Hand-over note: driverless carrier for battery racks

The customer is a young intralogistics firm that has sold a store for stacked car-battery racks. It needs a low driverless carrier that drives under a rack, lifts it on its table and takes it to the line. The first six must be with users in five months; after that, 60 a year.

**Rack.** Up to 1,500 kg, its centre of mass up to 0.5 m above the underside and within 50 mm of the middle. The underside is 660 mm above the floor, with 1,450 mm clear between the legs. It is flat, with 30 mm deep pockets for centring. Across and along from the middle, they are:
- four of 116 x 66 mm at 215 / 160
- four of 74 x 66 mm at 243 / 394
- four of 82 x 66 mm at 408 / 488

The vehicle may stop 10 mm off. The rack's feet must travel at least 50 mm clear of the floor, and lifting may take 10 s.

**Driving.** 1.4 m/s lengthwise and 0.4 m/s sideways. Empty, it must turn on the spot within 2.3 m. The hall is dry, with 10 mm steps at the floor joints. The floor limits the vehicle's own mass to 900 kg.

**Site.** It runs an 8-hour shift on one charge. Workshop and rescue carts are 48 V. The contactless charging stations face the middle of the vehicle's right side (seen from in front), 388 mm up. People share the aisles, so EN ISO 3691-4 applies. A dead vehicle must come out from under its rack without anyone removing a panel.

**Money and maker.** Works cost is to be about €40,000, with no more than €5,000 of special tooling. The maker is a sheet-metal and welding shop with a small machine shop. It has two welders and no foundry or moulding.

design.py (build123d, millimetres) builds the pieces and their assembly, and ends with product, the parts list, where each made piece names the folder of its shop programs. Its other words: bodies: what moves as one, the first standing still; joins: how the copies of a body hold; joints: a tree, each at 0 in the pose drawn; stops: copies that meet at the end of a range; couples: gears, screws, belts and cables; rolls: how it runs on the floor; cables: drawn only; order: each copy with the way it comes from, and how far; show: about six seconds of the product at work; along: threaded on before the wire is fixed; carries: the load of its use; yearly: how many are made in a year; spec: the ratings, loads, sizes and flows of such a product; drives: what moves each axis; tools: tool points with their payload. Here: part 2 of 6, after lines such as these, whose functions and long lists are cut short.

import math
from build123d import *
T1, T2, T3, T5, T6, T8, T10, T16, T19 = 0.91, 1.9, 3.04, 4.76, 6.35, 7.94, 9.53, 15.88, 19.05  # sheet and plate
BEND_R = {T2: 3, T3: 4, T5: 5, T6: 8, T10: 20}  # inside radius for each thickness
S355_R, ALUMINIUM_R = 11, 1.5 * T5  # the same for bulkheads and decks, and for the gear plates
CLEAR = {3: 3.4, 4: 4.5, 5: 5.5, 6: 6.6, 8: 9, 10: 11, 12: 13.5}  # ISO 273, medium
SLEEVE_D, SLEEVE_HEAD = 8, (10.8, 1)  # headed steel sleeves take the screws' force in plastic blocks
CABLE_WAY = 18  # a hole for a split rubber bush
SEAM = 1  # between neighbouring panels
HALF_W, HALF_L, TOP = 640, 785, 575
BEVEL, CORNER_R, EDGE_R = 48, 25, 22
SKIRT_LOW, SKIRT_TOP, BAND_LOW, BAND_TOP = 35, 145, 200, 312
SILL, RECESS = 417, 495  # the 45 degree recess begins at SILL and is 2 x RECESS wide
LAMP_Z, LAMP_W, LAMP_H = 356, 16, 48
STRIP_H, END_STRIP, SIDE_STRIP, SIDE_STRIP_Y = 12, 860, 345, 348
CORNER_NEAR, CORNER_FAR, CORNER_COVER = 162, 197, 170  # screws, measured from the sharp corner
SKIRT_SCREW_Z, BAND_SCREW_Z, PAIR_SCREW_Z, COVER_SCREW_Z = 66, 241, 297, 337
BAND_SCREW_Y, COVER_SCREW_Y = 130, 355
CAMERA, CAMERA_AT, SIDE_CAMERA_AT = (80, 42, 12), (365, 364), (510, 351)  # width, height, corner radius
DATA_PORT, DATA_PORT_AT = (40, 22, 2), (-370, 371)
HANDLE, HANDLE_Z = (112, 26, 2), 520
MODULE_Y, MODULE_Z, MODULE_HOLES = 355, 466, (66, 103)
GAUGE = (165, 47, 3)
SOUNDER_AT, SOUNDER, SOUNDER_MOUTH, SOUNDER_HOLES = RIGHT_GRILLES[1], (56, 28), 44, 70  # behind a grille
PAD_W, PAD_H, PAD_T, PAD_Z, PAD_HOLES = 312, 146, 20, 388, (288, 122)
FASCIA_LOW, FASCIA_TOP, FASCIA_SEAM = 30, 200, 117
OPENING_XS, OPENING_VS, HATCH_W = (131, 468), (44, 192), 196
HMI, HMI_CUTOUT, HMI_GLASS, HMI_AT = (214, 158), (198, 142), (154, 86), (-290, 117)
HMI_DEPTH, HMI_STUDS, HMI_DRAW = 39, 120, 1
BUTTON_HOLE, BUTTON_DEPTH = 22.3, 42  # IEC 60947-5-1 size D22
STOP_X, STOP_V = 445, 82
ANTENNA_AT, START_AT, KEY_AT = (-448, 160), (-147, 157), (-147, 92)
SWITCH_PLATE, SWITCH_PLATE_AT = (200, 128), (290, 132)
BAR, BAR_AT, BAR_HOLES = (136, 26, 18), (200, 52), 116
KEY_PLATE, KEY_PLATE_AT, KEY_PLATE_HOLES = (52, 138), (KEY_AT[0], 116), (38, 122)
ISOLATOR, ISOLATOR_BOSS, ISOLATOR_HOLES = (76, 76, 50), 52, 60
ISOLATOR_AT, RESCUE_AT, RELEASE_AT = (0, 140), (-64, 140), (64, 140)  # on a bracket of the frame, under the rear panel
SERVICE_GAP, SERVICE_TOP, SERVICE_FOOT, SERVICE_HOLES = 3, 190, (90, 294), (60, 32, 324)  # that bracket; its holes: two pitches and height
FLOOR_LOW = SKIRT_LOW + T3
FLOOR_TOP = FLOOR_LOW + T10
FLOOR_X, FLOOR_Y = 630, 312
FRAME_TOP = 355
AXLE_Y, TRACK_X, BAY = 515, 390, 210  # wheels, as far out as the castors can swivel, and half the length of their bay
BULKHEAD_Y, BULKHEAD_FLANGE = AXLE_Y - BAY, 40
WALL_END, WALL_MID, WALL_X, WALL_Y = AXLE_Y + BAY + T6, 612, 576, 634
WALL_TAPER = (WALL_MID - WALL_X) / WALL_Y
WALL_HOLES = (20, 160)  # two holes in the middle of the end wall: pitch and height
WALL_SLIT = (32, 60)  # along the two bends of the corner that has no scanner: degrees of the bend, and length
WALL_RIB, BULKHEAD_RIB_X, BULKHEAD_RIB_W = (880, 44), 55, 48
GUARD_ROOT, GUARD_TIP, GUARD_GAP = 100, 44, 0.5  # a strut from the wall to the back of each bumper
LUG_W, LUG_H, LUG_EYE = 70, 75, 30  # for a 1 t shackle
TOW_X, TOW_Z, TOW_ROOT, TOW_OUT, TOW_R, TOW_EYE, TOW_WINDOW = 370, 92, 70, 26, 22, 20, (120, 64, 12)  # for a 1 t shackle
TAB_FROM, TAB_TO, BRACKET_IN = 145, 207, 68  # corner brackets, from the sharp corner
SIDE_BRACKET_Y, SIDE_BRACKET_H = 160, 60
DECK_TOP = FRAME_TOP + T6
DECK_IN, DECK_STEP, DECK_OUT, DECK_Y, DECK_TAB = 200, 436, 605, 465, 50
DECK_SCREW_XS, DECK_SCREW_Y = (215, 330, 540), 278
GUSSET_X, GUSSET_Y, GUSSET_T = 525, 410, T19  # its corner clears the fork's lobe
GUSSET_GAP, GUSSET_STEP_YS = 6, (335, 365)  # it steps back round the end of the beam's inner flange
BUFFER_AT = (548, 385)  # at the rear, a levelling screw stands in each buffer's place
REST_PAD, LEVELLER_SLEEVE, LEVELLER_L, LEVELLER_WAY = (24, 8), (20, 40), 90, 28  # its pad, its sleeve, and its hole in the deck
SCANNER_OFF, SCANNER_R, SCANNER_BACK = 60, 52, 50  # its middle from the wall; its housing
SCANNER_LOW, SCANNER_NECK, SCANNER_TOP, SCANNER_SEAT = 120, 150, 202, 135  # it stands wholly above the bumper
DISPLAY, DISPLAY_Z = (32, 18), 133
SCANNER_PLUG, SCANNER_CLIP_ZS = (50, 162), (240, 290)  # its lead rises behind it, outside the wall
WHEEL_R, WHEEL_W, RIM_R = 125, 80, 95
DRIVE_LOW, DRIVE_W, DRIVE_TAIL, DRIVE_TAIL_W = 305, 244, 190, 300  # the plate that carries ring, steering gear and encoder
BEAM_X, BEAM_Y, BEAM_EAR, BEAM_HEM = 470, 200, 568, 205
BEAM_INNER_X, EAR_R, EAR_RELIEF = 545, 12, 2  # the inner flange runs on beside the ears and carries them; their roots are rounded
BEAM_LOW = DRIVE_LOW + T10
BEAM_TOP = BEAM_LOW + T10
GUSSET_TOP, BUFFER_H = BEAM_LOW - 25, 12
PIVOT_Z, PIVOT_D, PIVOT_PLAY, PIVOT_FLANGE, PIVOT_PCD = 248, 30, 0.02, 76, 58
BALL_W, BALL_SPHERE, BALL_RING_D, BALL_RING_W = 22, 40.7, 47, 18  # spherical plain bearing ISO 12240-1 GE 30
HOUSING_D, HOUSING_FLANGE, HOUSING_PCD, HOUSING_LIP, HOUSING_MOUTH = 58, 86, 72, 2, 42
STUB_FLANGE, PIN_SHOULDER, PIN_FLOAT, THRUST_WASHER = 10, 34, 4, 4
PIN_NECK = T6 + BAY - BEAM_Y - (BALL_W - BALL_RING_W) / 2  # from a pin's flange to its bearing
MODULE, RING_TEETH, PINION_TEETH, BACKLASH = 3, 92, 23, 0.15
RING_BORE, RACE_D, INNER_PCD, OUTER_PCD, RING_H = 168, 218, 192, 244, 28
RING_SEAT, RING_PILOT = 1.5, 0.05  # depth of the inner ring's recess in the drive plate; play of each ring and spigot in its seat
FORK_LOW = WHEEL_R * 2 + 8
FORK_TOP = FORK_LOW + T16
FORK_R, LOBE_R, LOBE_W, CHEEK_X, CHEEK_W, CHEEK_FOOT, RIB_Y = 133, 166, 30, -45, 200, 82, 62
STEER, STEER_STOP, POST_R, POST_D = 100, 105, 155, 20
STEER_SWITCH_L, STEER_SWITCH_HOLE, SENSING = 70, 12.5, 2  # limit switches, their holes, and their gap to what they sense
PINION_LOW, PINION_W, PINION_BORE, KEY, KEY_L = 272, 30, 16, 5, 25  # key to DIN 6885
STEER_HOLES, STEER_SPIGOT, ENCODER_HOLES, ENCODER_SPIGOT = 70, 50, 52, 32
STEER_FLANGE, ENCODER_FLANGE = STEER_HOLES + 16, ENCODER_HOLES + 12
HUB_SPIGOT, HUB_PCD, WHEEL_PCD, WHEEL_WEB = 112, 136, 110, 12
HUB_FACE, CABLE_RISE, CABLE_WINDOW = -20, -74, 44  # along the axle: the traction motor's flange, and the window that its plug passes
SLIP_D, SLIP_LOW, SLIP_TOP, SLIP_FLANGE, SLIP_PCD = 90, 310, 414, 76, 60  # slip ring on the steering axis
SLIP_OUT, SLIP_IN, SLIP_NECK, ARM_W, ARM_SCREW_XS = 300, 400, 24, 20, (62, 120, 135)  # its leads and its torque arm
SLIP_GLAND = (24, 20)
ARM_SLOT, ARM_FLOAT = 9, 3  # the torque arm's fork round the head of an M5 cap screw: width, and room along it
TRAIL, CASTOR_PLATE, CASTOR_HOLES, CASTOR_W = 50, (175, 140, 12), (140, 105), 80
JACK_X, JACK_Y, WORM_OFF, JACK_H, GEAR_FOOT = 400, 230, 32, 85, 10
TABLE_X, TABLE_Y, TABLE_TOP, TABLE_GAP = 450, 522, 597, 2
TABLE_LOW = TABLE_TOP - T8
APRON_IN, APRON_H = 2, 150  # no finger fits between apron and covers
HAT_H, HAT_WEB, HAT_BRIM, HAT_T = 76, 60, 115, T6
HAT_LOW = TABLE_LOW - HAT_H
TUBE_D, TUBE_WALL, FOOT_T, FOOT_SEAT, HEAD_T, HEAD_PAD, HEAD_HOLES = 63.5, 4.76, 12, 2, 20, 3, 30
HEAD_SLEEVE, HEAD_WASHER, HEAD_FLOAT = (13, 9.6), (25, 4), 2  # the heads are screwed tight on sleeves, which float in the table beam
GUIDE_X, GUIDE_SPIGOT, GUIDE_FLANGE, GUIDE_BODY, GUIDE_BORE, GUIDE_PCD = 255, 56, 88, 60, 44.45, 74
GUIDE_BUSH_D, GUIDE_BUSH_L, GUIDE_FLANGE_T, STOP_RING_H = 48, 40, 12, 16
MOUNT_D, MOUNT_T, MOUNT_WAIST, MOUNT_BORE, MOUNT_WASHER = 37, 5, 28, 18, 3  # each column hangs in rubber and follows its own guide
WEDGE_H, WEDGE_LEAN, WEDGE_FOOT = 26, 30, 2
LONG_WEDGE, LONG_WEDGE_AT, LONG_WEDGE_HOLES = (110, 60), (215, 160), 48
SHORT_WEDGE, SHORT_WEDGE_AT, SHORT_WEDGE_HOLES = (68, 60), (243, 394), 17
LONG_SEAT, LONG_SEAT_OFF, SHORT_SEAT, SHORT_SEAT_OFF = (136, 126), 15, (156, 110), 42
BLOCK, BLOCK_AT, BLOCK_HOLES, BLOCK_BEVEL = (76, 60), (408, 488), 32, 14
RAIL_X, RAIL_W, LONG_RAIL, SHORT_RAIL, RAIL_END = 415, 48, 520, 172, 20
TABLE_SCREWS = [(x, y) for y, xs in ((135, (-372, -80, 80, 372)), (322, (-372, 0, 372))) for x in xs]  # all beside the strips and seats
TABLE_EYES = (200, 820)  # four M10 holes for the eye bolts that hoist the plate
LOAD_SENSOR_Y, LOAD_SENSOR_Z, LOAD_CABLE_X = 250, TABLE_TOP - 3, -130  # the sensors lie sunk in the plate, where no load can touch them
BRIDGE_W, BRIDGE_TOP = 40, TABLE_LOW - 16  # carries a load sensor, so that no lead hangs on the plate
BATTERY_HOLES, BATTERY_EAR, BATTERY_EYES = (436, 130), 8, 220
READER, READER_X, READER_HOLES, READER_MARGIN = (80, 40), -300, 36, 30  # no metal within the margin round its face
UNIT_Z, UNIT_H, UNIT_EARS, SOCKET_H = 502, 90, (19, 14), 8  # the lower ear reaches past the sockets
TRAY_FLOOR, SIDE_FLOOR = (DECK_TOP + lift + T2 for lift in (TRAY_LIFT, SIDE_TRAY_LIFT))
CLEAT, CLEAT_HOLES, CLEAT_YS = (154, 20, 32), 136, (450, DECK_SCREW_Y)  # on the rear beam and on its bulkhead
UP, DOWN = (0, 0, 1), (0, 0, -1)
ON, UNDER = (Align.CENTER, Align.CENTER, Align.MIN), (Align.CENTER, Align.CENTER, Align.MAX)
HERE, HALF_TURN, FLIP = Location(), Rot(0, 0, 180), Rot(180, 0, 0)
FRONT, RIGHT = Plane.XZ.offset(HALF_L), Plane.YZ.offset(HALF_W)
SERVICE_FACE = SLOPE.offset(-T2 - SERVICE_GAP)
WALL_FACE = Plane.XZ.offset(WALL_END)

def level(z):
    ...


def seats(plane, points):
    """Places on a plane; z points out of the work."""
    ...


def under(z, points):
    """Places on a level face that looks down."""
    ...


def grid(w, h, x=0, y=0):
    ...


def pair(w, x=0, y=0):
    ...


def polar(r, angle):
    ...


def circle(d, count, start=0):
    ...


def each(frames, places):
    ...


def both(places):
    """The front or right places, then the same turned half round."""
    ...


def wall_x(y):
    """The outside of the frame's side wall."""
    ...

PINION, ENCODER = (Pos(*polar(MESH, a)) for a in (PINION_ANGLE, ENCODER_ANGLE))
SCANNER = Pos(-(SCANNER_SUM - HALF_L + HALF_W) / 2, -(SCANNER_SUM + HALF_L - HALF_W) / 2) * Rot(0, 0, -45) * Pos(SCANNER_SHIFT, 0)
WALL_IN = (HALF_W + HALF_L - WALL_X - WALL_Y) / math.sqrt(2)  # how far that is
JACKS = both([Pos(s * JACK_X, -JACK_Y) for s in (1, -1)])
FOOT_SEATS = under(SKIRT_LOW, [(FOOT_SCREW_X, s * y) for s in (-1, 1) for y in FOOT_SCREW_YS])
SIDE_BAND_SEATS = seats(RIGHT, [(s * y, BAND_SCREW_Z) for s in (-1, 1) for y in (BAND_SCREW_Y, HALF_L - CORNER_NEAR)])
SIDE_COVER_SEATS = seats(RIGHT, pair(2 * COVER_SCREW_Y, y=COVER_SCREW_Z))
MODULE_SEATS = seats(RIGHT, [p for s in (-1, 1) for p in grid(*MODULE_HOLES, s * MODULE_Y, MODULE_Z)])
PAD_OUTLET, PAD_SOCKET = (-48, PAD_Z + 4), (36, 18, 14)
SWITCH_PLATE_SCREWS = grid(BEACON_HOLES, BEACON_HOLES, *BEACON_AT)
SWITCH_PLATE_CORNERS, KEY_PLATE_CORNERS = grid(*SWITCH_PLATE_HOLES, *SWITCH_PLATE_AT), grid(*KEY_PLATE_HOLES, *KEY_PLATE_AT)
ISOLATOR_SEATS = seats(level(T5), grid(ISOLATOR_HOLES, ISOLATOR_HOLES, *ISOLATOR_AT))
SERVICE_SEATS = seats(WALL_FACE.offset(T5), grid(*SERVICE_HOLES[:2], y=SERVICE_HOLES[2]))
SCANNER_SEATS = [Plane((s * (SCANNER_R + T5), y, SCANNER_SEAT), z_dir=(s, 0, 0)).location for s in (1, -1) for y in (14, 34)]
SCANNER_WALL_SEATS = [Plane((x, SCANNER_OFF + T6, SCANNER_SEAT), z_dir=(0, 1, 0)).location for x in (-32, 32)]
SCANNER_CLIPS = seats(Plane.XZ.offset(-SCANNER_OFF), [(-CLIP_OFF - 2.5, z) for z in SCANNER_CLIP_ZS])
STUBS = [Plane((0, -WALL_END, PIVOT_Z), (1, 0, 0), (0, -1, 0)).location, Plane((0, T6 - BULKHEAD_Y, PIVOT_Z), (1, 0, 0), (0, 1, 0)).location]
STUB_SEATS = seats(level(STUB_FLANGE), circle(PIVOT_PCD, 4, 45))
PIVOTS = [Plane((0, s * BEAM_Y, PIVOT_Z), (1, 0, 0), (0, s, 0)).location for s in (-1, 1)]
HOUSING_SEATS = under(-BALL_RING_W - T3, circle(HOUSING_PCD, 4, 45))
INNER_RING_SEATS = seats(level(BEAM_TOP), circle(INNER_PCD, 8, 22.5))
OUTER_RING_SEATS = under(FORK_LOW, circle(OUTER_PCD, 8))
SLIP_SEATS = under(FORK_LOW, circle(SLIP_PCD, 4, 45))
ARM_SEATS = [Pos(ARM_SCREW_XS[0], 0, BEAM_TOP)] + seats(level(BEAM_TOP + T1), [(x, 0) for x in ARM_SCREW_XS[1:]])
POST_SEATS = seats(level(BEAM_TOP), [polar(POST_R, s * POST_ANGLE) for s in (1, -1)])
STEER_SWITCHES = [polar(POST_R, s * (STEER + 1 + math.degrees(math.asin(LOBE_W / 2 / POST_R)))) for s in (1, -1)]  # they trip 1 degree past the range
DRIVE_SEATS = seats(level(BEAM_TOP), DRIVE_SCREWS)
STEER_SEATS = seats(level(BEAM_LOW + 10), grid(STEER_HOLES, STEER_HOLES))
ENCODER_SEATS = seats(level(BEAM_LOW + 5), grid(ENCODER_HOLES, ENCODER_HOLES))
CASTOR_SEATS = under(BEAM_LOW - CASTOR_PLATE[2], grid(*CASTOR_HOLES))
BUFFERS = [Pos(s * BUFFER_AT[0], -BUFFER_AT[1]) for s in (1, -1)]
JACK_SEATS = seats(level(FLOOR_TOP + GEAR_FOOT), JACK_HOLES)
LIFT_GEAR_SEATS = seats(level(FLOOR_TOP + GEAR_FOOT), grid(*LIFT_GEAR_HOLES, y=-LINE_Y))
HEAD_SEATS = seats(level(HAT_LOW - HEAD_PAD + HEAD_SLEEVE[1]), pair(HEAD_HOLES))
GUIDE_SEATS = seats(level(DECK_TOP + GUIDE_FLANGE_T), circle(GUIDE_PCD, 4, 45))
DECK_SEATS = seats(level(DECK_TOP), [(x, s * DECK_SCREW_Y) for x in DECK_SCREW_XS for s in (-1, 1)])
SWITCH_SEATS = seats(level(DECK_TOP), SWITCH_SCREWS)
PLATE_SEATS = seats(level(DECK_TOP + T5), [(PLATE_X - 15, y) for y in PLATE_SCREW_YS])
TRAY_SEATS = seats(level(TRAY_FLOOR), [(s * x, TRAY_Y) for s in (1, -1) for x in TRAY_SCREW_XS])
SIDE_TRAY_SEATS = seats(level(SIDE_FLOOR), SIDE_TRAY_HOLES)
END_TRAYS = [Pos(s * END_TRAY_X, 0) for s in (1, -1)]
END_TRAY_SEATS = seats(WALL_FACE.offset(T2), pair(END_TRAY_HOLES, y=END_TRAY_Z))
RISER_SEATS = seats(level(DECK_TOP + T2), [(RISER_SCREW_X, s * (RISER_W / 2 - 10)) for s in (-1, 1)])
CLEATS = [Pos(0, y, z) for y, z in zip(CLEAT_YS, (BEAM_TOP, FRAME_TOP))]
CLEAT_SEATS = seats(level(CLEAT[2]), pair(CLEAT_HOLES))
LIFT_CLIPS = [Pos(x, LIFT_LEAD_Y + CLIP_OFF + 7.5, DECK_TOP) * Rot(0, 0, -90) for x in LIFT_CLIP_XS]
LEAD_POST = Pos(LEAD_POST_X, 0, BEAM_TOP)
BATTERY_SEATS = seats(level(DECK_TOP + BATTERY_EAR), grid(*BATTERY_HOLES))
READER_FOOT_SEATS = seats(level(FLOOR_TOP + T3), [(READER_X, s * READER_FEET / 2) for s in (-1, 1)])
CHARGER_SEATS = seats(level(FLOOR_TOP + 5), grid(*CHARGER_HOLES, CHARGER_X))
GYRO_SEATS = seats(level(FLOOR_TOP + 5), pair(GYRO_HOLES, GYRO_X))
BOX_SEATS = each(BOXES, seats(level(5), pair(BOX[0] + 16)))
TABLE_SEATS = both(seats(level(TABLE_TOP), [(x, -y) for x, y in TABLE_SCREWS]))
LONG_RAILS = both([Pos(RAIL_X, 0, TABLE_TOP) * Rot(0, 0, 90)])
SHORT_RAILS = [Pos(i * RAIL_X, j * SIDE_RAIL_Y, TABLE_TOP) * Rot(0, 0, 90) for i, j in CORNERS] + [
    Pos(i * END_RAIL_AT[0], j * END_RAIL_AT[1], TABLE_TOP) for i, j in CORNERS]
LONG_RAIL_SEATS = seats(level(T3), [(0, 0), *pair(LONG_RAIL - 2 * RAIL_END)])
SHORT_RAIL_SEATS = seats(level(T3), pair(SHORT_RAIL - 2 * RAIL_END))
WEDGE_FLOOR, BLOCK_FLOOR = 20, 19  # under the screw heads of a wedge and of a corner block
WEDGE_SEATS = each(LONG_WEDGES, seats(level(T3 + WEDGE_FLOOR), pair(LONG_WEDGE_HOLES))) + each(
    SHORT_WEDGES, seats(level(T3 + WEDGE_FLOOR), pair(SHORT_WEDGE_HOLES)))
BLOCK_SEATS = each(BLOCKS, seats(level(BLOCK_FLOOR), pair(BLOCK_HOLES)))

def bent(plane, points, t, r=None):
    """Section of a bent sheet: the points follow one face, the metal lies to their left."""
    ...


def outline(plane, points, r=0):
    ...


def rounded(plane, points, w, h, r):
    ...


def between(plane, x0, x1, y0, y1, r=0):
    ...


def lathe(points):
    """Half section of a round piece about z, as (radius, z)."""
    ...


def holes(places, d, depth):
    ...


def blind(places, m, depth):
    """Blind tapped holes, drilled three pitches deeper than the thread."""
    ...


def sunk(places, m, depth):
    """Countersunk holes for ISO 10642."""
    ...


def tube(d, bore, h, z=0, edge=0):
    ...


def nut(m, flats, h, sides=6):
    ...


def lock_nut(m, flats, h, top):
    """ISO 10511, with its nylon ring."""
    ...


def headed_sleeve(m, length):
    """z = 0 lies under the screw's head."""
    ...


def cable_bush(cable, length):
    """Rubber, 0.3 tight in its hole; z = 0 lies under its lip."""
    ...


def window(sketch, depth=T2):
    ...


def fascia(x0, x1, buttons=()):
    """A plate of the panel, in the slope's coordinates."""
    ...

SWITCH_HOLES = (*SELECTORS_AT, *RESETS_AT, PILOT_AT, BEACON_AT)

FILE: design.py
def make_isolator_bracket():
    """Stands on the end wall. Isolator, rescue socket and brake release stay on it when the cover is lifted."""
    face, low = -WALL_END - T5, SERVICE_FOOT[1]
    top = SERVICE_FACE.from_local_coords((0, SERVICE_TOP))
    with BuildPart() as bracket:
        extrude(bent(Plane.YZ, [(top.Y, top.Z), (face, top.Z - top.Y + face), (face, low)], T5), HATCH_W / 2, both=True)
        for s in (1, -1):  # the foot passes between the boxes
            window(between(WALL_FACE.offset(T5), s * SERVICE_FOOT[0] / 2, s * HATCH_W, low - 20, FRAME_TOP, 10), T5)
        holes(SERVICE_SEATS, CLEAR[6], T5)
        holes(seats(SERVICE_FACE, [ISOLATOR_AT]), ISOLATOR_BOSS + 0.5, T5)
        holes(seats(SERVICE_FACE, [RESCUE_AT, RELEASE_AT]), BUTTON_HOLE, T5)
        holes(each([SERVICE_FACE.offset(-T5).location], ISOLATOR_SEATS), CLEAR[4], T5)
    return bracket.part


def make_switch_fascia():
    with BuildPart() as plate:
        add(fascia(FASCIA_SEAM + SEAM / 2, RECESS - 2, ((STOP_X, STOP_V), *SWITCH_HOLES)))
        holes(seats(level(T2), pair(BAR_HOLES, *BAR_AT) + SWITCH_PLATE_SCREWS), CLEAR[4], T2)
        holes(seats(level(T2), SWITCH_PLATE_CORNERS), CLEAR[3], T2)
        holes(seats(level(T2), [BAR_AT]), 11, T2)
    return plate.part


def make_rear_fascia():
    return fascia(FASCIA_SEAM + SEAM / 2, RECESS - 2, ((STOP_X, STOP_V),))


def make_switch_plate():
    with BuildPart() as plate:
        extrude(rounded(Plane.XY, [SWITCH_PLATE_AT], *SWITCH_PLATE, 4), T1)
        holes(seats(level(T1), SWITCH_HOLES), BUTTON_HOLE, T1)
        holes(seats(level(T1), SWITCH_PLATE_SCREWS), CLEAR[4], T1)
        holes(seats(level(T1), SWITCH_PLATE_CORNERS), CLEAR[3], T1)
    return plate.part


def make_key_plate():
    with BuildPart() as plate:
        extrude(rounded(Plane.XY, [KEY_PLATE_AT], *KEY_PLATE, 4), T1)
        holes(seats(level(T1), (START_AT, KEY_AT)), BUTTON_HOLE, T1)
        holes(seats(level(T1), KEY_PLATE_CORNERS), CLEAR[3], T1)
    return plate.part


def make_plate_corner_nut():
    return lock_nut(3, 5.5, 2.4, 4)


def make_panel_clamp():
    """Two screws bend its web by HMI_DRAW, which draws the touch panel against the fascia with 100 N; z = 0 is the fascia's face."""
    leg, back = HMI_CUTOUT[0] / 2 + 3.5, -HMI_DEPTH - HMI_DRAW - T2
    with BuildPart() as clamp:
        extrude(bent(Plane.XZ, [(-leg, -T2), (-leg, back), (leg, back), (leg, -T2)], T2), 25, both=True)
        holes(under(back, pair(HMI_STUDS)), CLEAR[4], T2)
        holes(under(back, [(0, 0)]), 22, T2)
    return clamp.part


def make_touch_panel():
    with BuildPart() as panel:
        extrude(rounded(Plane.XY, [(0, 0)], *HMI, 3), 6)
        chamfer(panel.edges().group_by(Axis.Z)[-1], 1.5)
        extrude(rounded(Plane.XY, [(0, 0)], HMI_CUTOUT[0] - 2, HMI_CUTOUT[1] - 2, 4), -HMI_DEPTH)
        window(rounded(level(6), [(0, 8)], *HMI_GLASS, 0), 1.5)
        extrude(rounded(level(6), [(19 * (k - 3.5), -54) for k in range(8)], 14, 11, 2), 0.6)  # function keys
        holes(under(-HMI_DEPTH, pair(HMI_STUDS)), 4, 10)
    return panel.part


def make_touch_glass():
    with BuildPart() as glass:
        extrude(rounded(level(4.5), [(0, 8)], *HMI_GLASS, 0), 1.2)
    return glass.part


def panel_device(head):
    """A 22 mm device: the half section of its head above the panel, an M22 x 1.5 barrel and contacts below."""
    with BuildPart() as device:
        revolve(lathe([(0, -BUTTON_DEPTH), (9, -BUTTON_DEPTH), (9, -16), (11, -16), (11, 0), *head]), Axis.Z)
    return device.part


def make_stop_collar():
    return panel_device([(35, 0), (35, 2), (33, 4), (16, 5), (14, 22), (0, 22)])


def make_stop_mushroom():
    with BuildPart() as mushroom:
        revolve(lathe([(0, 22), (12, 22), (12, 28), (20, 31), (20, 44), (0, 44)]), Axis.Z)
        fillet(mushroom.edges().group_by(Axis.Z)[-1], 6)
    return mushroom.part


def domed(d, h, r):
    with BuildPart() as device:
        add(panel_device([(d / 2, 0), (d / 2, h), (0, h)]))
        fillet(device.edges().group_by(Axis.Z)[-1], r)
    return device.part


def make_antenna():
    return domed(72, 30, 26)


def make_start_button():
    return panel_device([(15, 0), (15, 9), (14, 11), (12, 11), (12, 14), (0, 14)])


def make_reset_button():
    return panel_device([(14, 0), (14, 3), (12, 5), (8, 5), (8, 3), (0, 3)])


def make_selector():
    with BuildPart() as selector:
        add(panel_device([(15, 0), (15, 9), (13, 11), (0, 11)]))
        extrude(rounded(level(11), [(0, 0)], 7, 25, 3), 14)
    return selector.part


def make_pilot_lamp():
    return domed(26, 14, 9)


def make_beacon():
    with BuildPart() as beacon:
        add(panel_device([(28, 0), (28, 14), (23, 16), (21, 38), (0, 38)]))
        fillet(beacon.edges().group_by(Axis.Z)[-1], 12)
    return beacon.part


def make_service_socket():
    return panel_device([(19, 0), (19, 2), (17, 4), (10, 4), (10, 2), (0, 2)])


def make_rescue_socket():
    return make_service_socket()


def make_brake_release():
    return make_selector()


ISOLATOR_STUDS = grid(36, 36, *ISOLATOR_AT)


def make_isolator():
    """z = 0 is the back of its bracket."""
    with BuildPart() as switch:
        extrude(rounded(Plane.XY, [ISOLATOR_AT], *ISOLATOR[:2], 6), -ISOLATOR[2])
        with Locations(ISOLATOR_AT):
            Cylinder(ISOLATOR_BOSS / 2, 8, align=ON)
        with Locations(*under(-ISOLATOR[2], ISOLATOR_STUDS)):
            Cylinder(10, SOCKET_H, align=ON)  # shrouded studs
        holes(ISOLATOR_SEATS, 4, T5 + 10)
    return switch.part


def make_isolator_handle():
    with BuildPart() as handle:
        with Locations((*ISOLATOR_AT, 8)):
            Cylinder(ISOLATOR_BOSS / 2 - 2, 6, align=ON)
        extrude(rounded(level(14), [ISOLATOR_AT], 14, ISOLATOR_BOSS - 6, 5), 20)
        holes(seats(Plane.YZ.offset(ISOLATOR_AT[0] + 7), [(ISOLATOR_AT[1] + 12, 25)]), 8, 14)  # for a padlock
    return handle.part


def make_ring_nut():
    return nut(22, 26, 6, 8)


def make_lamp_bar_nut():
    return lock_nut(4, 7, 3.2, 5)


def make_lamp_bar():
    with BuildPart() as bar:
        extrude(rounded(Plane.XY, [(0, 0)], *BAR[:2], 8), BAR[2])
        fillet(bar.edges().group_by(Axis.Z)[-1], 4)
        window(rounded(level(BAR[2]), [(16 * (k - 2.5), 0) for k in range(6)], 11, 11, 3), 1.5)
        holes(seats(level(BAR[2]), pair(BAR_HOLES)), 8.5, BAR[2] - 4)
        holes(seats(level(4), pair(BAR_HOLES)), CLEAR[4], 4)
    return bar.part


# ================================================================ fittings in the covers; z = 0 is the cover's face
def flush(size, depth, rim=7):
    """A unit whose face fills a cut-out, with a taped rim behind the sheet."""
    w, h, r = size
    with BuildPart() as unit:
        extrude(rounded(Plane.XY, [(0, 0)], w - 0.6, h - 0.6, r), -T2)
        extrude(rounded(level(-T2), [(0, 0)], w + 2 * rim, h + 2 * rim, 3), -depth)
    return unit.part


def make_camera():
    return flush(CAMERA, 20)


def make_data_port():
    return flush(DATA_PORT, 16)


def make_corner_lamp():
    with BuildPart() as lamp:
        add(flush((LAMP_W, LAMP_H, 7), 10))
        extrude(rounded(Plane.XY, [(0, 0)], LAMP_W - 0.6, LAMP_H - 0.6, 7), 4)
        fillet(lamp.edges().group_by(Axis.Z)[-1], 3)
    return lamp.part


def make_handle():
    with BuildPart() as handle:
        add(flush(HANDLE, 22))
        window(rounded(Plane.XY, [(0, 0)], HANDLE[0] - 8, HANDLE[1] - 7, 2), 21)
    return handle.part


def light_strip(length):
    """y = 0 is the band's upper edge."""
    with BuildPart() as strip:
        extrude(between(Plane.XY, 0.5 - length / 2, length / 2 - 0.5, 0.3 - STRIP_H, 0), -T2)
        extrude(between(level(-T2), 0.5 - length / 2, length / 2 - 0.5, -2 * STRIP_H, 0), -12)
    return strip.part


def make_end_strip():
    return light_strip(END_STRIP)


def make_side_strip():
    return light_strip(SIDE_STRIP)


def side_module(w, x=0):
    with BuildPart() as module:
        extrude(rounded(level(-T2), [(x, 0)], w, MODULE_HOLES[1] + 14, 5), -14)
        holes(seats(level(-T2), grid(*MODULE_HOLES)), 4, 10)
    return module.part


def make_direction_lamp():
    return side_module(124, 18)


def make_sounder():
    """Its mouth, at z = 0, looks through the sounder plate and a grille."""
    with BuildPart() as sounder:
        Cylinder(SOUNDER[0] / 2, SOUNDER[1], align=UNDER)
        chamfer(sounder.edges().group_by(Axis.Z)[0], 2)
        extrude(rounded(Plane.XY, [(0, 0)], SOUNDER_HOLES + 14, 16, 6), -4)
        holes([HERE], SOUNDER_MOUTH, 8)
        holes(seats(Plane.XY, pair(SOUNDER_HOLES)), CLEAR[4], 4)
    return sounder.part


def make_sounder_plate():
    """Hangs on the four screws beside the grilles, and reaches behind the lower one."""
    face, (y, z) = RIGHT.offset(-T2), SOUNDER_AT
    with BuildPart() as plate:
        with BuildSketch(face):
            with Locations((-MODULE_Y, MODULE_Z)):
                RectangleRounded(MODULE_HOLES[0] + 18, MODULE_HOLES[1] + 14, 5)
                RectangleRounded(MODULE_HOLES[0] - 16, MODULE_HOLES[1] - 20, 10, mode=Mode.SUBTRACT)
            add(between(Plane.XY, MODULE_HOLES[0] / 2 - MODULE_Y, y + SOUNDER_HOLES / 2 + 9, z - 16, z + 16, 5))
            with Locations(SOUNDER_AT):
                Circle(SOUNDER[0] / 2 + 2)
        extrude(amount=-T5)
        holes(seats(face, [SOUNDER_AT]), SOUNDER_MOUTH, T5)
        holes(MODULE_SEATS[:4] + seats(RIGHT, pair(SOUNDER_HOLES, y, z)), 4, T2 + T5)
    return plate.part


def make_battery_gauge():
    with BuildPart() as gauge:
        add(side_module(GAUGE[0] + 14))
        window(rounded(level(-T2), [(x, 0) for x in (-56, -19, 18, 55)], 30, 34, 2), 1.5)
    return gauge.part


def make_charging_pad():
    with BuildPart() as pad:
        extrude(rounded(Plane.XY, [(0, 0)], PAD_W, PAD_H, 6), -PAD_T)
        chamfer(pad.edges().group_by(Axis.Z)[-1], 2)
        extrude(rounded(level(-PAD_T), [(PAD_OUTLET[0], PAD_OUTLET[1] - PAD_Z)], *PAD_SOCKET[:2], 4), -PAD_SOCKET[2])  # socket for its two leads
        holes(seats(Plane.XY, grid(*PAD_HOLES)), 9, 4)
        holes(seats(Plane.XY, grid(*PAD_HOLES)), CLEAR[4], PAD_T)
    return pad.part


def make_scanner():
    """275 degree safety scanner; it looks toward -y."""
    with BuildPart() as scanner:
        with BuildSketch(level(SCANNER_LOW)):
            Circle(SCANNER_R)
            Rectangle(2 * SCANNER_R, SCANNER_BACK, align=(Align.CENTER, Align.MIN))
            with Locations((0, SCANNER_BACK)):
                Rectangle(2 * SCANNER_R, 5, align=(Align.CENTER, Align.MIN), mode=Mode.SUBTRACT)
        extrude(amount=SCANNER_NECK - SCANNER_LOW)
        chamfer(scanner.edges().group_by(Axis.Z)[-1], 4)
        extrude(rounded(level(SCANNER_NECK - 6), [(0, SCANNER_PLUG[0] - 3)], 24, 15, 3), SCANNER_PLUG[1] - SCANNER_NECK + 6)  # system plug, in the blind sector
        window(rounded(Plane.XZ.offset(SCANNER_R), [(0, DISPLAY_Z)], *DISPLAY, 0), 5)
        holes(SCANNER_SEATS, 5, T5 + 9)
    return scanner.part


def make_scanner_hood():
    with BuildPart() as hood:
        revolve(lathe([(0, SCANNER_NECK), (30, SCANNER_NECK), (44, SCANNER_TOP - 20), (45, SCANNER_TOP), (0, SCANNER_TOP)]), Axis.Z)
        fillet(hood.edges().group_by(Axis.Z)[-1], 3)
    return hood.part


def make_scanner_display():
    with BuildPart() as display:
        extrude(rounded(Plane.XZ.offset(SCANNER_R - 5), [(0, DISPLAY_Z)], *DISPLAY, 0), 2.5)
    return display.part


def make_scanner_bracket():
    side = SCANNER_R + T5
    with BuildPart() as bracket:
        extrude(bent(level(SCANNER_SEAT), [(side, 4), (side, SCANNER_OFF), (-side, SCANNER_OFF), (-side, 4)], T5), 18, both=True)
        holes(SCANNER_SEATS, CLEAR[5], T5)
        holes(SCANNER_WALL_SEATS, 5, T6 + T5)
    return bracket.part


def make_cable_bush():
    return cable_bush(5, 7)


# ================================================================ table
def make_table_plate():
    with BuildPart() as plate:
        extrude(rounded(level(TABLE_LOW), [(0, 0)], 2 * TABLE_X, 2 * TABLE_Y, 6), T8)
        sunk(TABLE_SEATS, 5, T8)
        holes(WEDGE_SEATS + BLOCK_SEATS, 6, WEDGE_H + T8 + T3)
        holes(each(LONG_RAILS, LONG_RAIL_SEATS) + each(SHORT_RAILS, SHORT_RAIL_SEATS), 4, T3 + T8)
        holes(seats(level(TABLE_TOP), [(0, -LOAD_SENSOR_Y), (0, LOAD_SENSOR_Y)]), 15, T8)  # the load sensors look through
        holes(seats(level(TABLE_TOP), grid(*TABLE_EYES)), 10, T8)
    return plate.part


def wedge(size, pitch, lean_from, bore, floor):
    """A block whose sides lean in above lean_from, with two counterbored holes."""
    inset = 2 * (WEDGE_H - lean_from) * math.tan(math.radians(WEDGE_LEAN))
    with BuildPart() as block:
        Box(*size, lean_from, align=ON)
        loft([rounded(level(lean_from), [(0, 0)], *size, 0), rounded(level(WEDGE_H), [(0, 0)], size[0] - inset, size[1] - inset, 0)], ruled=True)
        holes(seats(level(WEDGE_H), pair(pitch)), bore, WEDGE_H)
        holes(seats(level(WEDGE_H), pair(pitch)), 11, WEDGE_H - floor)
    return block.part


def make_long_wedge():
    return wedge(LONG_WEDGE, LONG_WEDGE_HOLES, WEDGE_FOOT, SLEEVE_D, WEDGE_FLOOR - SLEEVE_HEAD[1])


def make_short_wedge():
    return wedge(SHORT_WEDGE, SHORT_WEDGE_HOLES, WEDGE_FOOT, SLEEVE_D, WEDGE_FLOOR - SLEEVE_HEAD[1])


def make_corner_block():
    return wedge(BLOCK, BLOCK_HOLES, WEDGE_H - BLOCK_BEVEL, CLEAR[6], BLOCK_FLOOR)


def make_wedge_sleeve():
    return headed_sleeve(6, WEDGE_FLOOR)


def wedge_seat(size, middle, pitch):
    with BuildPart() as seat:
        extrude(rounded(Plane.XY, [middle], *size, 4), T3)
        holes(seats(level(T3), pair(pitch)), CLEAR[6], T3)
    return seat.part


def make_long_seat():
    return wedge_seat(LONG_SEAT, (0, -LONG_SEAT_OFF), LONG_WEDGE_HOLES)


def make_short_seat():
    return wedge_seat(SHORT_SEAT, (SHORT_SEAT_OFF, 0), SHORT_WEDGE_HOLES)


def wear_strip(length, places):
    with BuildPart() as strip:
        extrude(rounded(Plane.XY, [(0, 0)], length, RAIL_W, 4), T3)
        sunk(places, 4, T3)
    return strip.part


def make_long_wear_strip():
    return wear_strip(LONG_RAIL, LONG_RAIL_SEATS)


def make_short_wear_strip():
    return wear_strip(SHORT_RAIL, SHORT_RAIL_SEATS)

def make_table_beam():
    """A hat section across the table, over two jacks and two guides."""
    low, top = HAT_LOW + HAT_T, TABLE_LOW
    web = HAT_WEB - HAT_T
    section = [(HAT_BRIM, top), (web, top), (web, low), (-web, low), (-web, top), (-HAT_BRIM, top)]
    with BuildPart() as beam:
        extrude(bent(Plane.YZ, section, HAT_T), TABLE_X - APRON_IN - T3, both=True)
        holes(each([Pos(s * JACK_X, 0) for s in (1, -1)], HEAD_SEATS), HEAD_SLEEVE[0] + 2 * HEAD_FLOAT, HEAD_SLEEVE[1])
        holes(seats(level(low), pair(2 * GUIDE_X)), MOUNT_WAIST, HAT_T)
        holes(seats(level(low), [(LOAD_CABLE_X, 0)]), CABLE_WAY, HAT_T)
        holes(seats(level(top), [(x, JACK_Y - y) for x, y in TABLE_SCREWS]), 5, HAT_T)
    return beam.part


def make_sensor_bridge():
    """Welded between the webs of a table beam."""
    with BuildPart() as bridge:
        extrude(rounded(level(BRIDGE_TOP), [(0, -JACK_Y)], BRIDGE_W, 2 * (HAT_WEB - HAT_T) - 0.2, 0), -T5)
        holes([Pos(0, -LOAD_SENSOR_Y, BRIDGE_TOP)], 12, T5)  # M12 x 1
    return bridge.part


def apron(length):
    """Stiffens the table's edge and closes the gap under it when it is raised."""
    with BuildPart() as plate:
        extrude(rounded(Plane.XY, [(0, -APRON_H / 2)], length, APRON_H, 2), -T3)
    return plate.part


def make_side_apron():
    return apron(2 * (TABLE_Y - APRON_IN))


def make_end_apron():
    return apron(2 * (TABLE_X - APRON_IN - T3))


# ================================================================ frame
def make_frame_wall():
    """Half of the wall that shows in the scanner slot."""
    ridge = T6 * math.sin(math.atan(WALL_TAPER))  # the halves touch at their inner edges and leave a groove for the weld
    half = [(WALL_X + WALL_Y - WALL_END, -WALL_END), (WALL_X, -WALL_Y), (wall_x(ridge), -ridge)]
    with BuildPart() as wall:
        extrude(bent(level(FLOOR_TOP), [(-x, y) for x, y in half[::-1]] + half, T6), FRAME_TOP - FLOOR_TOP)
        holes(STUBS[:1], PIVOT_D + 0.3, T6)
        holes(each(STUBS[:1], STUB_SEATS), 6, STUB_FLANGE + T6)
        holes(each([SCANNER], SCANNER_WALL_SEATS), CLEAR[5], T6)
        holes(each([SCANNER], SCANNER_CLIPS), 5, T6)
        holes(BOX_SEATS + each(END_TRAYS, END_TRAY_SEATS), 5, 5 + T6)
        holes(SERVICE_SEATS, 6, T5 + T6)  # they serve at the rear
        for before, corner, after in zip([(0, -WALL_END), half[0]], half, half[1:]):
            a, b = (Vector(*corner) - Vector(*before)).normalized(), (Vector(*after) - Vector(*corner)).normalized()
            out = (a - b).normalized()
            axis = Vector(*corner, (SKIRT_TOP + BAND_LOW) / 2) - out * (BEND_R[T6] + T6) / math.cos(math.radians(a.get_angle(b) / 2))
            slit = outline(Plane(axis, out, UP), [(0, 0), *(polar(4 * T6, s * WALL_SLIT[0] / 2) for s in (-1, 1))])
            extrude(slit, WALL_SLIT[1] / 2, both=True, mode=Mode.SUBTRACT)
        holes(seats(WALL_FACE, pair(WALL_HOLES[0], y=WALL_HOLES[1])), 7, T6)
    return wall.part


def make_wall_rib():
    """Welded across the end wall from below, behind the band and above the scanners' plane."""
    x, w = WALL_RIB[0] / 2, WALL_RIB[1]
    with BuildPart() as rib:
        extrude(outline(Plane.XY, [(x, 0), (-x, 0), (-x, -w / 2), (2 * w - x, -w), (x - 2 * w, -w), (x, -w / 2)]), T6)
    return rib.part


def make_corner_guard():
    """Takes a knock on the bumper to the wall; y = 0 is the body's sharp corner."""
    tip = BEVEL / math.sqrt(2) + T3 + GUARD_GAP
    with BuildPart() as guard:
        extrude(outline(Plane.XY, pair(GUARD_TIP, y=tip) + pair(GUARD_ROOT, y=WALL_IN)[::-1]), T10 / 2, both=True)
    return guard.part


def make_lifting_lug():
    """Stands over the wall at each corner, under the end cover: for hoisting."""
    with BuildPart() as lug:
        with BuildSketch(Plane.XZ):
            Rectangle(LUG_W, LUG_H - LUG_W / 2, align=(Align.CENTER, Align.MIN))
            with Locations((0, LUG_H - LUG_W / 2)):
                Circle(LUG_W / 2)
                Circle(LUG_EYE / 2, mode=Mode.SUBTRACT)
        extrude(amount=T10 / 2, both=True)
    return lug.part


def make_tow_eye():
    """Welded on the end wall, behind the skirt; y = 0 is the wall, and z = 0 the eye's height."""
    with BuildPart() as eye:
        with BuildSketch(Plane.YZ):
            Polygon((0, TOW_ROOT / 2), (-TOW_OUT, TOW_R), (-TOW_OUT, -TOW_R), (0, -TOW_ROOT / 2), align=None)
            with Locations((-TOW_OUT, 0)):
                Circle(TOW_R)
                Circle(TOW_EYE / 2, mode=Mode.SUBTRACT)
        extrude(amount=T10 / 2, both=True)
    return eye.part


def make_floor_plate():
    with BuildPart() as floor:
        extrude(rounded(level(FLOOR_LOW), [(0, 0)], 2 * FLOOR_X, 2 * FLOOR_Y, 6), T10)
        side = READER[0] + 2 * READER_MARGIN
        window(rounded(level(FLOOR_TOP), [(READER_X, 0)], side, side, 20), T10)  # the tag reader hangs through
        holes(both(FOOT_SEATS), 6, T3 + T10)
        holes(each(JACKS, JACK_SEATS) + both(LIFT_GEAR_SEATS), 10, GEAR_FOOT + T10)
        holes(CHARGER_SEATS, 6, 12 + T10)
        holes(READER_FOOT_SEATS + GYRO_SEATS, 5, 12 + T10)
    return floor.part


def make_bulkhead():
    face = Plane.XZ.offset(BULKHEAD_Y)
    with BuildPart() as bulkhead:
        section = [(BULKHEAD_FLANGE - BULKHEAD_Y, FRAME_TOP), (-BULKHEAD_Y, FRAME_TOP), (-BULKHEAD_Y, FLOOR_TOP)]
        extrude(bent(Plane.YZ, section, T6, S355_R), wall_x(BULKHEAD_Y) - T6 - 0.2, both=True)
        window(rounded(face, pair(440, y=200), 220, 150, 40), T6)  # lightening
        holes(STUBS[1:], PIN_SHOULDER + 0.3, T6)
        holes(each(STUBS[1:], STUB_SEATS), 6, STUB_FLANGE + T6)
        holes(seats(level(FRAME_TOP), [(s * x, -DECK_SCREW_Y) for x in DECK_SCREW_XS for s in (1, -1)]), 6, T6)
        holes(each([HALF_TURN * CLEATS[1]], CLEAT_SEATS), 6, CLEAT[2] + T6)  # they serve at the rear
    return bulkhead.part


def make_bulkhead_rib():
    """Beside the thrust pin, from the floor to the bulkhead's flange; drawn about its middle plane."""
    back, top, relief = T6 - BULKHEAD_Y, FRAME_TOP - T6, S355_R + 2
    with BuildPart() as rib:
        extrude(outline(Plane.YZ, [(back, FLOOR_TOP), (back + BULKHEAD_RIB_W, FLOOR_TOP), (back + BULKHEAD_RIB_W, PIVOT_Z),
                                   (BULKHEAD_FLANGE - BULKHEAD_Y, top), (back + relief, top), (back, top - relief)]), T6 / 2, both=True)
    return rib.part


def make_gusset():
    """Between wall and bulkhead, under a beam's end; drawn about its middle plane."""
    edge = [(wall_x(y) - T6 - 0.1, -y) for y in (GUSSET_Y, BULKHEAD_Y)]
    neck = BEAM_INNER_X + GUSSET_GAP
    inner = [(neck, -BULKHEAD_Y), (neck, -GUSSET_STEP_YS[0]), (GUSSET_X, -GUSSET_STEP_YS[1]), (GUSSET_X, -GUSSET_Y)]
    with BuildPart() as gusset:
        extrude(outline(Plane.XY, inner + edge), GUSSET_T / 2, both=True)
        holes([BUFFERS[0] * Pos(0, 0, GUSSET_T / 2)], 10, GUSSET_T)
    return gusset.part


def corner_bracket(z, tip, skin, screws):
    """A plate on the wall's edge with a tab behind each panel. The origin is the body's sharp corner; z is the plate's outer face."""
    way, root = math.copysign(1, tip - z), skin + T6 + BEND_R[T6]
    half = [(TAB_FROM, root), (TAB_TO, root), (TAB_TO, BRACKET_IN), (TAB_FROM + 19, BRACKET_IN)]
    section = [(skin, tip), (skin, z), (root + 1, z)][::int(way)]
    with BuildPart() as bracket:
        extrude(outline(level(z), half + [(v, u) for u, v in half[::-1]]), way * T6)
        extrude(bent(Plane.YZ.offset(TAB_FROM), section, T6), TAB_TO - TAB_FROM)
        extrude(bent(Plane.XZ.offset(-TAB_TO), section, T6), TAB_TO - TAB_FROM)
        for d, height, m in screws:
            holes(seats(Plane.XZ, [(d, height)]) + [Plane((0, d, height), z_dir=(-1, 0, 0)).location], m, skin + T6)
    return bracket.part


def make_upper_bracket():
    screws = [(CORNER_NEAR, BAND_SCREW_Z, 6), (CORNER_NEAR, PAIR_SCREW_Z, 6), (CORNER_FAR, PAIR_SCREW_Z, 6), (CORNER_COVER, COVER_SCREW_Z, 5)]
    return corner_bracket(FRAME_TOP + T6, BAND_SCREW_Z - 16, T2, screws)


def make_lower_bracket():
    return corner_bracket(FLOOR_TOP - T6, SKIRT_SCREW_Z + 18, T3, [(d, SKIRT_SCREW_Z, 6) for d in (CORNER_NEAR, CORNER_FAR)])


def make_side_bracket():
    """Bridges the wall's ridge and carries the band."""
    face, foot, y = HALF_W - T2, wall_x(SIDE_BRACKET_Y - T6), SIDE_BRACKET_Y
    with BuildPart() as bracket:
        extrude(bent(level(BAND_SCREW_Z), [(foot, -y), (face, -y), (face, y), (foot, y)], T6), SIDE_BRACKET_H / 2, both=True)
        holes(SIDE_BAND_SEATS[::2], 6, T2 + T6)
    return bracket.part


def make_deck():
    """Carries two guides, a gear plate, a side cover and one side of the battery."""
    with BuildPart() as deck:
        with BuildSketch(level(FRAME_TOP)):
            add(between(Plane.XY, DECK_IN, DECK_OUT, -BULKHEAD_Y, BULKHEAD_Y, 8))
            add(between(Plane.XY, DECK_STEP, DECK_OUT, -DECK_Y, DECK_Y, 8))
            add(between(Plane.XY, 250, 410, -120, 120, 25), mode=Mode.SUBTRACT)
        extrude(amount=T6)
        tab = [(HALF_W - T2, COVER_SCREW_Z - 20), (HALF_W - T2, DECK_TOP), (DECK_OUT - 1, DECK_TOP)]
        for s in (1, -1):
            extrude(bent(Plane.XZ.offset(s * COVER_SCREW_Y), tab, T6, S355_R), DECK_TAB / 2, both=True)
        holes(seats(level(DECK_TOP), [(JACK_X, -JACK_Y), (JACK_X, JACK_Y)]), TUBE_D + 6.5, T6)
        guides = [Pos(GUIDE_X, s * JACK_Y) for s in (1, -1)]
        holes(each(guides, [Pos(0, 0, DECK_TOP)]), GUIDE_SPIGOT + 0.4, T6)
        holes(each(guides, GUIDE_SEATS) + PLATE_SEATS, 6, GUIDE_FLANGE_T + T6)
        holes(DECK_SEATS, CLEAR[6], T6)
        holes(BATTERY_SEATS[::3], 8, BATTERY_EAR + T6)
        holes(each([Pos(GUIDE_X, -JACK_Y)], SWITCH_SEATS), CLEAR[5], T6)
        holes(TRAY_SEATS[:2] + each([HALF_TURN], TRAY_SEATS[2:]), 5, TRAY_FLOOR - FRAME_TOP)  # one pair serves on the right, the other on the left
        holes(SIDE_TRAY_SEATS + RISER_SEATS + LIFT_CLIPS, 5, SIDE_FLOOR - FRAME_TOP)
        holes(seats(level(DECK_TOP), [(BUFFER_AT[0], s * BUFFER_AT[1]) for s in (1, -1)]), LEVELLER_WAY, T6)
        holes(SIDE_COVER_SEATS, 5, T2 + T6)
    return deck.part


# ================================================================ axle beams
def make_axle_beam():
    """A channel that carries a drive unit and a castor; +y is toward the vehicle's middle."""
    flat = BEAM_Y - T10 - BEND_R[T10]
    edge = flat - EAR_RELIEF - EAR_R
    unit = Pos(TRACK_X, 0)
    with BuildPart() as beam:
        section = [(BEAM_Y, BEAM_HEM), (BEAM_Y, BEAM_TOP), (-BEAM_Y, BEAM_TOP), (-BEAM_Y, BEAM_HEM)]
        extrude(bent(Plane.YZ, section, T10), BEAM_X, both=True)
        extrude(bent(Plane.YZ, [*section[:2], (edge, BEAM_TOP)], T10), BEAM_INNER_X, both=True)
        ear = [(BEAM_X, 10 - flat), (BEAM_EAR, 20), (BEAM_EAR, edge), (BEAM_INNER_X, edge), (BEAM_INNER_X, flat)]
        with BuildSketch(level(BEAM_LOW)) as web:
            Polygon(*ear, *[(-x, y) for x, y in ear[::-1]], align=None)
            for s in (1, -1):
                fillet(web.vertices().sort_by_distance((s * BEAM_INNER_X, edge, 0))[0], EAR_R)
        extrude(amount=T10)
        top = [Pos(0, 0, BEAM_TOP)]
        holes(each([unit], top), RING_BORE - 4, T10)
        for place, flange in ((PINION, STEER_FLANGE), (ENCODER, ENCODER_FLANGE)):  # both stand on the drive plate
            window(rounded(level(BEAM_TOP), [tuple((unit * place).position)[:2]], flange + 4, flange + 4, 8), T10)
        holes(each([unit], seats(level(BEAM_TOP), STEER_SWITCHES)), STEER_SWITCH_HOLE, T10)
        holes(each([unit], INNER_RING_SEATS + DRIVE_SEATS), CLEAR[8], T10)
        holes(each([unit], POST_SEATS), CLEAR[10], T10)
        holes(each([Pos(0, AXLE_Y) * place for place in BUFFERS], top), 12, T10)
        holes(each([Pos(0, AXLE_Y) * HALF_TURN * CLEATS[0]], CLEAT_SEATS), 6, CLEAT[2] + T10)
        holes(each([unit], ARM_SEATS[1:] + [LEAD_POST]), 5, T1 + T10)
        holes(each([Pos(-TRACK_X, 0)], CASTOR_SEATS), CLEAR[12], CASTOR_PLATE[2] + T10)
        holes(PIVOTS, HOUSING_D + 0.3, T10)
        holes(each(PIVOTS, HOUSING_SEATS), 6, BALL_RING_W + T3)
    return beam.part


def make_pivot_housing():
    """Sits in a beam's flange from inside; z = 0 is the flange's outer face."""
    bore, r, rim, mouth = BALL_RING_D / 2, HOUSING_D / 2, HOUSING_FLANGE / 2, HOUSING_MOUTH / 2
    with BuildPart() as housing:
        revolve(lathe([(bore + 0.5, -BALL_RING_W), (rim - 0.5, -BALL_RING_W), (rim, 0.5 - BALL_RING_W), (rim, -T10), (r, -T10), (r, HOUSING_LIP - 1),
                       (r - 1, HOUSING_LIP), (mouth, HOUSING_LIP), (mouth, 0), (bore, 0), (bore, 0.5 - BALL_RING_W)]), Axis.Z)
        holes(HOUSING_SEATS, CLEAR[6], BALL_RING_W + T3)
    return housing.part


def make_pivot_keeper():
    """Shuts the bearing's outer ring in its housing."""
    with BuildPart() as keeper:
        add(tube(HOUSING_FLANGE, HOUSING_MOUTH, T3, -BALL_RING_W - T3))
        holes(HOUSING_SEATS, CLEAR[6], T3)
    return keeper.part


def make_pivot_ring():
    with BuildPart() as ring:
        Cylinder(BALL_RING_D / 2, BALL_RING_W)
        Sphere(BALL_SPHERE / 2 + 0.03, mode=Mode.SUBTRACT)
    return ring.part


def make_pivot_ball():
    with BuildPart() as ball:
        Sphere(BALL_SPHERE / 2)
        add(tube(BALL_RING_D, PIVOT_D, BALL_W, -BALL_W / 2), mode=Mode.INTERSECT)
    return ball.part


def pivot_pin(neck, tip):
    """neck: the half section between journal and flange."""
    r, rim = (PIVOT_D - PIVOT_PLAY) / 2, PIVOT_FLANGE / 2
    with BuildPart() as pin:
        revolve(lathe([(0, tip), (r - 1, tip), (r, tip + 1), *neck, (rim, 0), (rim, STUB_FLANGE - 1), (rim - 1, STUB_FLANGE), (0, STUB_FLANGE)]), Axis.Z)
        holes(STUB_SEATS, CLEAR[6], STUB_FLANGE)
    return pin.part


def make_stub_pin():
    """In the end wall. Its bearing finds its own place along it, so it takes up the bay's tolerance and no thrust."""
    return pivot_pin([((PIVOT_D - PIVOT_PLAY) / 2, 0)], -PIN_NECK - BALL_W - PIN_FLOAT)


THRUST_TIP = 0.5 - PIN_NECK - BALL_W


def make_thrust_pin():
    """In the ribbed bulkhead. Its bearing is clamped to the shoulder, and takes the wheel's thrust both ways."""
    with BuildPart() as pin:
        add(pivot_pin([((PIVOT_D - PIVOT_PLAY) / 2, -PIN_NECK), (PIN_SHOULDER / 2, -PIN_NECK), (PIN_SHOULDER / 2, 0)], THRUST_TIP))
        blind(under(THRUST_TIP, [(0, 0)]), 10, 20)
    return pin.part


def make_thrust_washer():
    return tube(PIN_SHOULDER, 10.5, THRUST_WASHER)


def make_levelling_nut():
    return nut(12, 18, 10.8)


def make_levelling_sleeve():
    """Carries the lock nut up through the deck, to where a spanner reaches it."""
    return tube(LEVELLER_SLEEVE[0], 13, LEVELLER_SLEEVE[1])


def make_rest_pad():
    """Hardened: the levelling screw's tip bears on it."""
    flats, h = REST_PAD
    with BuildPart() as pad:
        with BuildSketch():
            RegularPolygon(flats / 2, 6, major_radius=False)
        extrude(amount=h)
        Cylinder(5, T10, align=UNDER)
    return pad.part


def make_rocker_buffer():
    with BuildPart() as buffer:
        revolve(lathe([(0, -T10), (5, -T10), (5, 0), (20, 0), (20, BUFFER_H - 3), (17, BUFFER_H), (0, BUFFER_H)]), Axis.Z)
    return buffer.part


# ================================================================ steering; the origin is on the floor under the axis
def gear(plane, teeth):
    """Involute teeth of 20 degrees, the first on +x."""
    pitch = MODULE * teeth / 2
    base, root, tip = pitch * math.cos(math.radians(20)), pitch - 1.25 * MODULE, pitch + MODULE
    involute = lambda r: math.tan(math.acos(base / r)) - math.acos(base / r)
    half = lambda r: math.degrees((math.pi * MODULE - 2 * BACKLASH) / 4 / pitch + involute(pitch) - involute(max(r, base)))
    radii = (max(base, root), pitch, tip)
    with BuildLine() as tooth:
        for s in (-1, 1):
            ThreePointArc(*(polar(r, s * half(r)) for r in radii))
            if root < base:
                Line(polar(root, s * half(base)), polar(base, s * half(base)))
        RadiusArc(polar(tip, -half(tip)), polar(tip, half(tip)), -tip)
        RadiusArc(polar(root, half(root)), polar(root, 360 / teeth - half(root)), -root)
    rim = Wire([edge.rotate(Axis.Z, 360 * k / teeth) for k in range(teeth) for edge in tooth.edges()])
    with BuildSketch(plane) as wheel:
        add(Face(rim))
    return wheel.sketch


def raceway(r):
    """The parting between the slewing bearing's rings, from below."""
    middle = FORK_TOP + 15
    return [(r, middle - 6), (r + 5, middle), (r, middle + 6)]


def make_drive_plate():
    """Screwed under the beam. The ring's seat and the two bores are milled in one set-up, so they fix the gears' centres."""
    side, tail = DRIVE_W / 2, DRIVE_TAIL_W / 2
    half = [(side, side - 22), (side - 22, side), (-72, side), (-92, tail), (-DRIVE_TAIL, tail)]
    top = Pos(0, 0, BEAM_LOW)
    with BuildPart() as plate:
        extrude(outline(level(DRIVE_LOW), half + [(x, -y) for x, y in half[::-1]], 8), T10)
        holes([top], RING_BORE - 4, T10)
        holes(under(DRIVE_LOW, [(0, 0)]), RACE_D, RING_SEAT)
        holes([PINION * top], STEER_SPIGOT, T10)
        holes([ENCODER * top], ENCODER_SPIGOT, T10)
        holes(INNER_RING_SEATS, CLEAR[8], 2 * T10)
        holes(DRIVE_SEATS, 8, 2 * T10)
        holes(each([PINION], STEER_SEATS), 6, 10 + T10)
        holes(each([ENCODER], ENCODER_SEATS), 4, 5 + T10)
    return plate.part


def make_slewing_inner():
    r, low, top = (RACE_D - RING_PILOT) / 2, FORK_TOP + 5, DRIVE_LOW + RING_SEAT
    with BuildPart() as ring:
        revolve(lathe([(RING_BORE / 2, low), (r, low), *raceway(r), (r, top - 0.5), (r - 0.5, top), (RING_BORE / 2, top)]), Axis.Z)
        holes(INNER_RING_SEATS, 8, 2 * T10 + 20)
    return ring.part


def make_slewing_gear():
    r = (RACE_D + RING_PILOT) / 2
    with BuildPart() as ring:
        extrude(gear(level(FORK_TOP), RING_TEETH), RING_H)
        revolve(lathe([(0, FORK_TOP), (r, FORK_TOP), *raceway(r), (r, DRIVE_LOW), (0, DRIVE_LOW)]), Axis.Z, mode=Mode.SUBTRACT)
        holes(OUTER_RING_SEATS, 8, T16 + 20)
    return ring.part


def make_fork_plate(faced=True):
    """After welding, the ring's seat is milled round a spigot that centres it."""
    with BuildPart() as plate:
        with BuildSketch(level(FORK_LOW)):
            Circle(FORK_R)
            Rectangle(LOBE_R, LOBE_W, align=(Align.MIN, Align.CENTER))  # meets the stop posts
            with Locations((CABLE_RISE, 0)):
                Circle(CABLE_WINDOW / 2, mode=Mode.SUBTRACT)
        extrude(amount=T19)
        holes(OUTER_RING_SEATS, CLEAR[8], T19)
        holes(SLIP_SEATS, CLEAR[5], T19)
        if faced:
            add(tube(3 * LOBE_R, RACE_D, T19, FORK_TOP), mode=Mode.SUBTRACT)
    return plate.part


SLIP_FOOT = FORK_LOW + T19


def make_slip_rotor():
    rim = SLIP_FLANGE / 2
    with BuildPart() as rotor:
        revolve(lathe([(0, SLIP_FOOT), (rim, SLIP_FOOT), (rim, SLIP_FOOT + 10), (SLIP_NECK, SLIP_FOOT + 10), (SLIP_NECK, SLIP_LOW + 14.1),
                       (30, SLIP_LOW + 14.1), (30, SLIP_TOP - 14.1), (0, SLIP_TOP - 14.1)]), Axis.Z)
        holes(SLIP_SEATS, 5, T19 + 10)
    return rotor.part


def make_slip_stator():
    with BuildPart() as stator:
        with Locations((0, 0, SLIP_LOW)):
            Cylinder(SLIP_D / 2, SLIP_TOP - SLIP_LOW, align=ON)
        chamfer(stator.edges().group_by(Axis.Z)[-1], 2)
        extrude(between(level(BEAM_TOP), SLIP_D / 2 - 5, ARM_SCREW_XS[0] + 10, -ARM_W / 2, ARM_W / 2), -12)  # lug for the torque arm
        with Locations((0, -SLIP_D / 2, SLIP_IN)):
            Cylinder(SLIP_GLAND[0] / 2, 2 * SLIP_GLAND[1], rotation=(90, 0, 0))  # gland of its fixed lead
        holes([Pos(0, 0, SLIP_TOP - 14)], 61, SLIP_TOP - SLIP_LOW - 28)
        holes(under(SLIP_LOW, [(0, 0)]), 2 * SLIP_NECK + 0.06, 14)
        holes(ARM_SEATS[:1], 5, 12)
    return stator.part


def make_torque_arm():
    """A thin strip, forked round a screw's head on the slip ring's housing: it keeps that from turning and leaves it free to centre."""
    with BuildPart() as arm:
        extrude(between(level(BEAM_TOP), ARM_SCREW_XS[0] - 10, ARM_SCREW_XS[-1] + 10, -ARM_W / 2, ARM_W / 2, 3), T1)
        with BuildSketch(level(BEAM_TOP)):
            with Locations((ARM_SCREW_XS[0] + ARM_FLOAT - ARM_W / 2, 0)):
                SlotCenterToCenter(ARM_W, ARM_SLOT)
        extrude(amount=T1, mode=Mode.SUBTRACT)
        holes(ARM_SEATS[1:], CLEAR[5], T1)
    return arm.part


def make_fork_cheek():
    """Drawn about the axle, y up."""
    rise = FORK_LOW - WHEEL_R
    with BuildPart() as cheek:
        with BuildSketch():
            Circle(CHEEK_FOOT)
            Polygon((-CHEEK_FOOT, 0), (CHEEK_FOOT, 0), (CHEEK_W / 2, rise), (-CHEEK_W / 2, rise), align=None)
        extrude(amount=-T19)
        holes([HERE], HUB_SPIGOT, T19)
        holes(seats(Plane.XY, circle(HUB_PCD, 8, 22.5)), CLEAR[8], T19)
    return cheek.part


def make_fork_rib():
    with BuildPart() as rib:
        extrude(outline(Plane.XZ, [(0, 0), (-45, 0), (-45, -10), (-10, -58), (0, -58)]), T10 / 2, both=True)
    return rib.part


def make_stop_post():
    r, h = POST_D / 2, BEAM_LOW - FORK_LOW
    with BuildPart() as post:
        revolve(lathe([(0, -h), (r - 1, -h), (r, 1 - h), (r, 0), (0, 0)]), Axis.Z)
        blind([HERE], 10, 20)
    return post.part


KEY_TOP = PINION_BORE / 2 + 2.3  # DIN 6885, 5 x 5


def make_pinion():
    with BuildPart() as pinion:
        extrude(gear(Plane.XY, PINION_TEETH), PINION_W)
        holes([Pos(0, 0, PINION_W)], PINION_BORE, PINION_W)
        extrude(between(Plane.XY, 0, KEY_TOP, -KEY / 2, KEY / 2), PINION_W, mode=Mode.SUBTRACT)
    return pinion.part


def key_shape():
    with BuildSketch(Plane.YZ.offset(PINION_BORE / 2 - 3)) as key:
        with Locations((0, PINION_LOW + PINION_W / 2)):
            SlotOverall(KEY_L, KEY, rotation=90)
    return key.sketch


def make_key():
    with BuildPart() as key:
        extrude(key_shape(), KEY)
    return key.part


def make_pinion_washer():
    return tube(22, 5.5, 2)
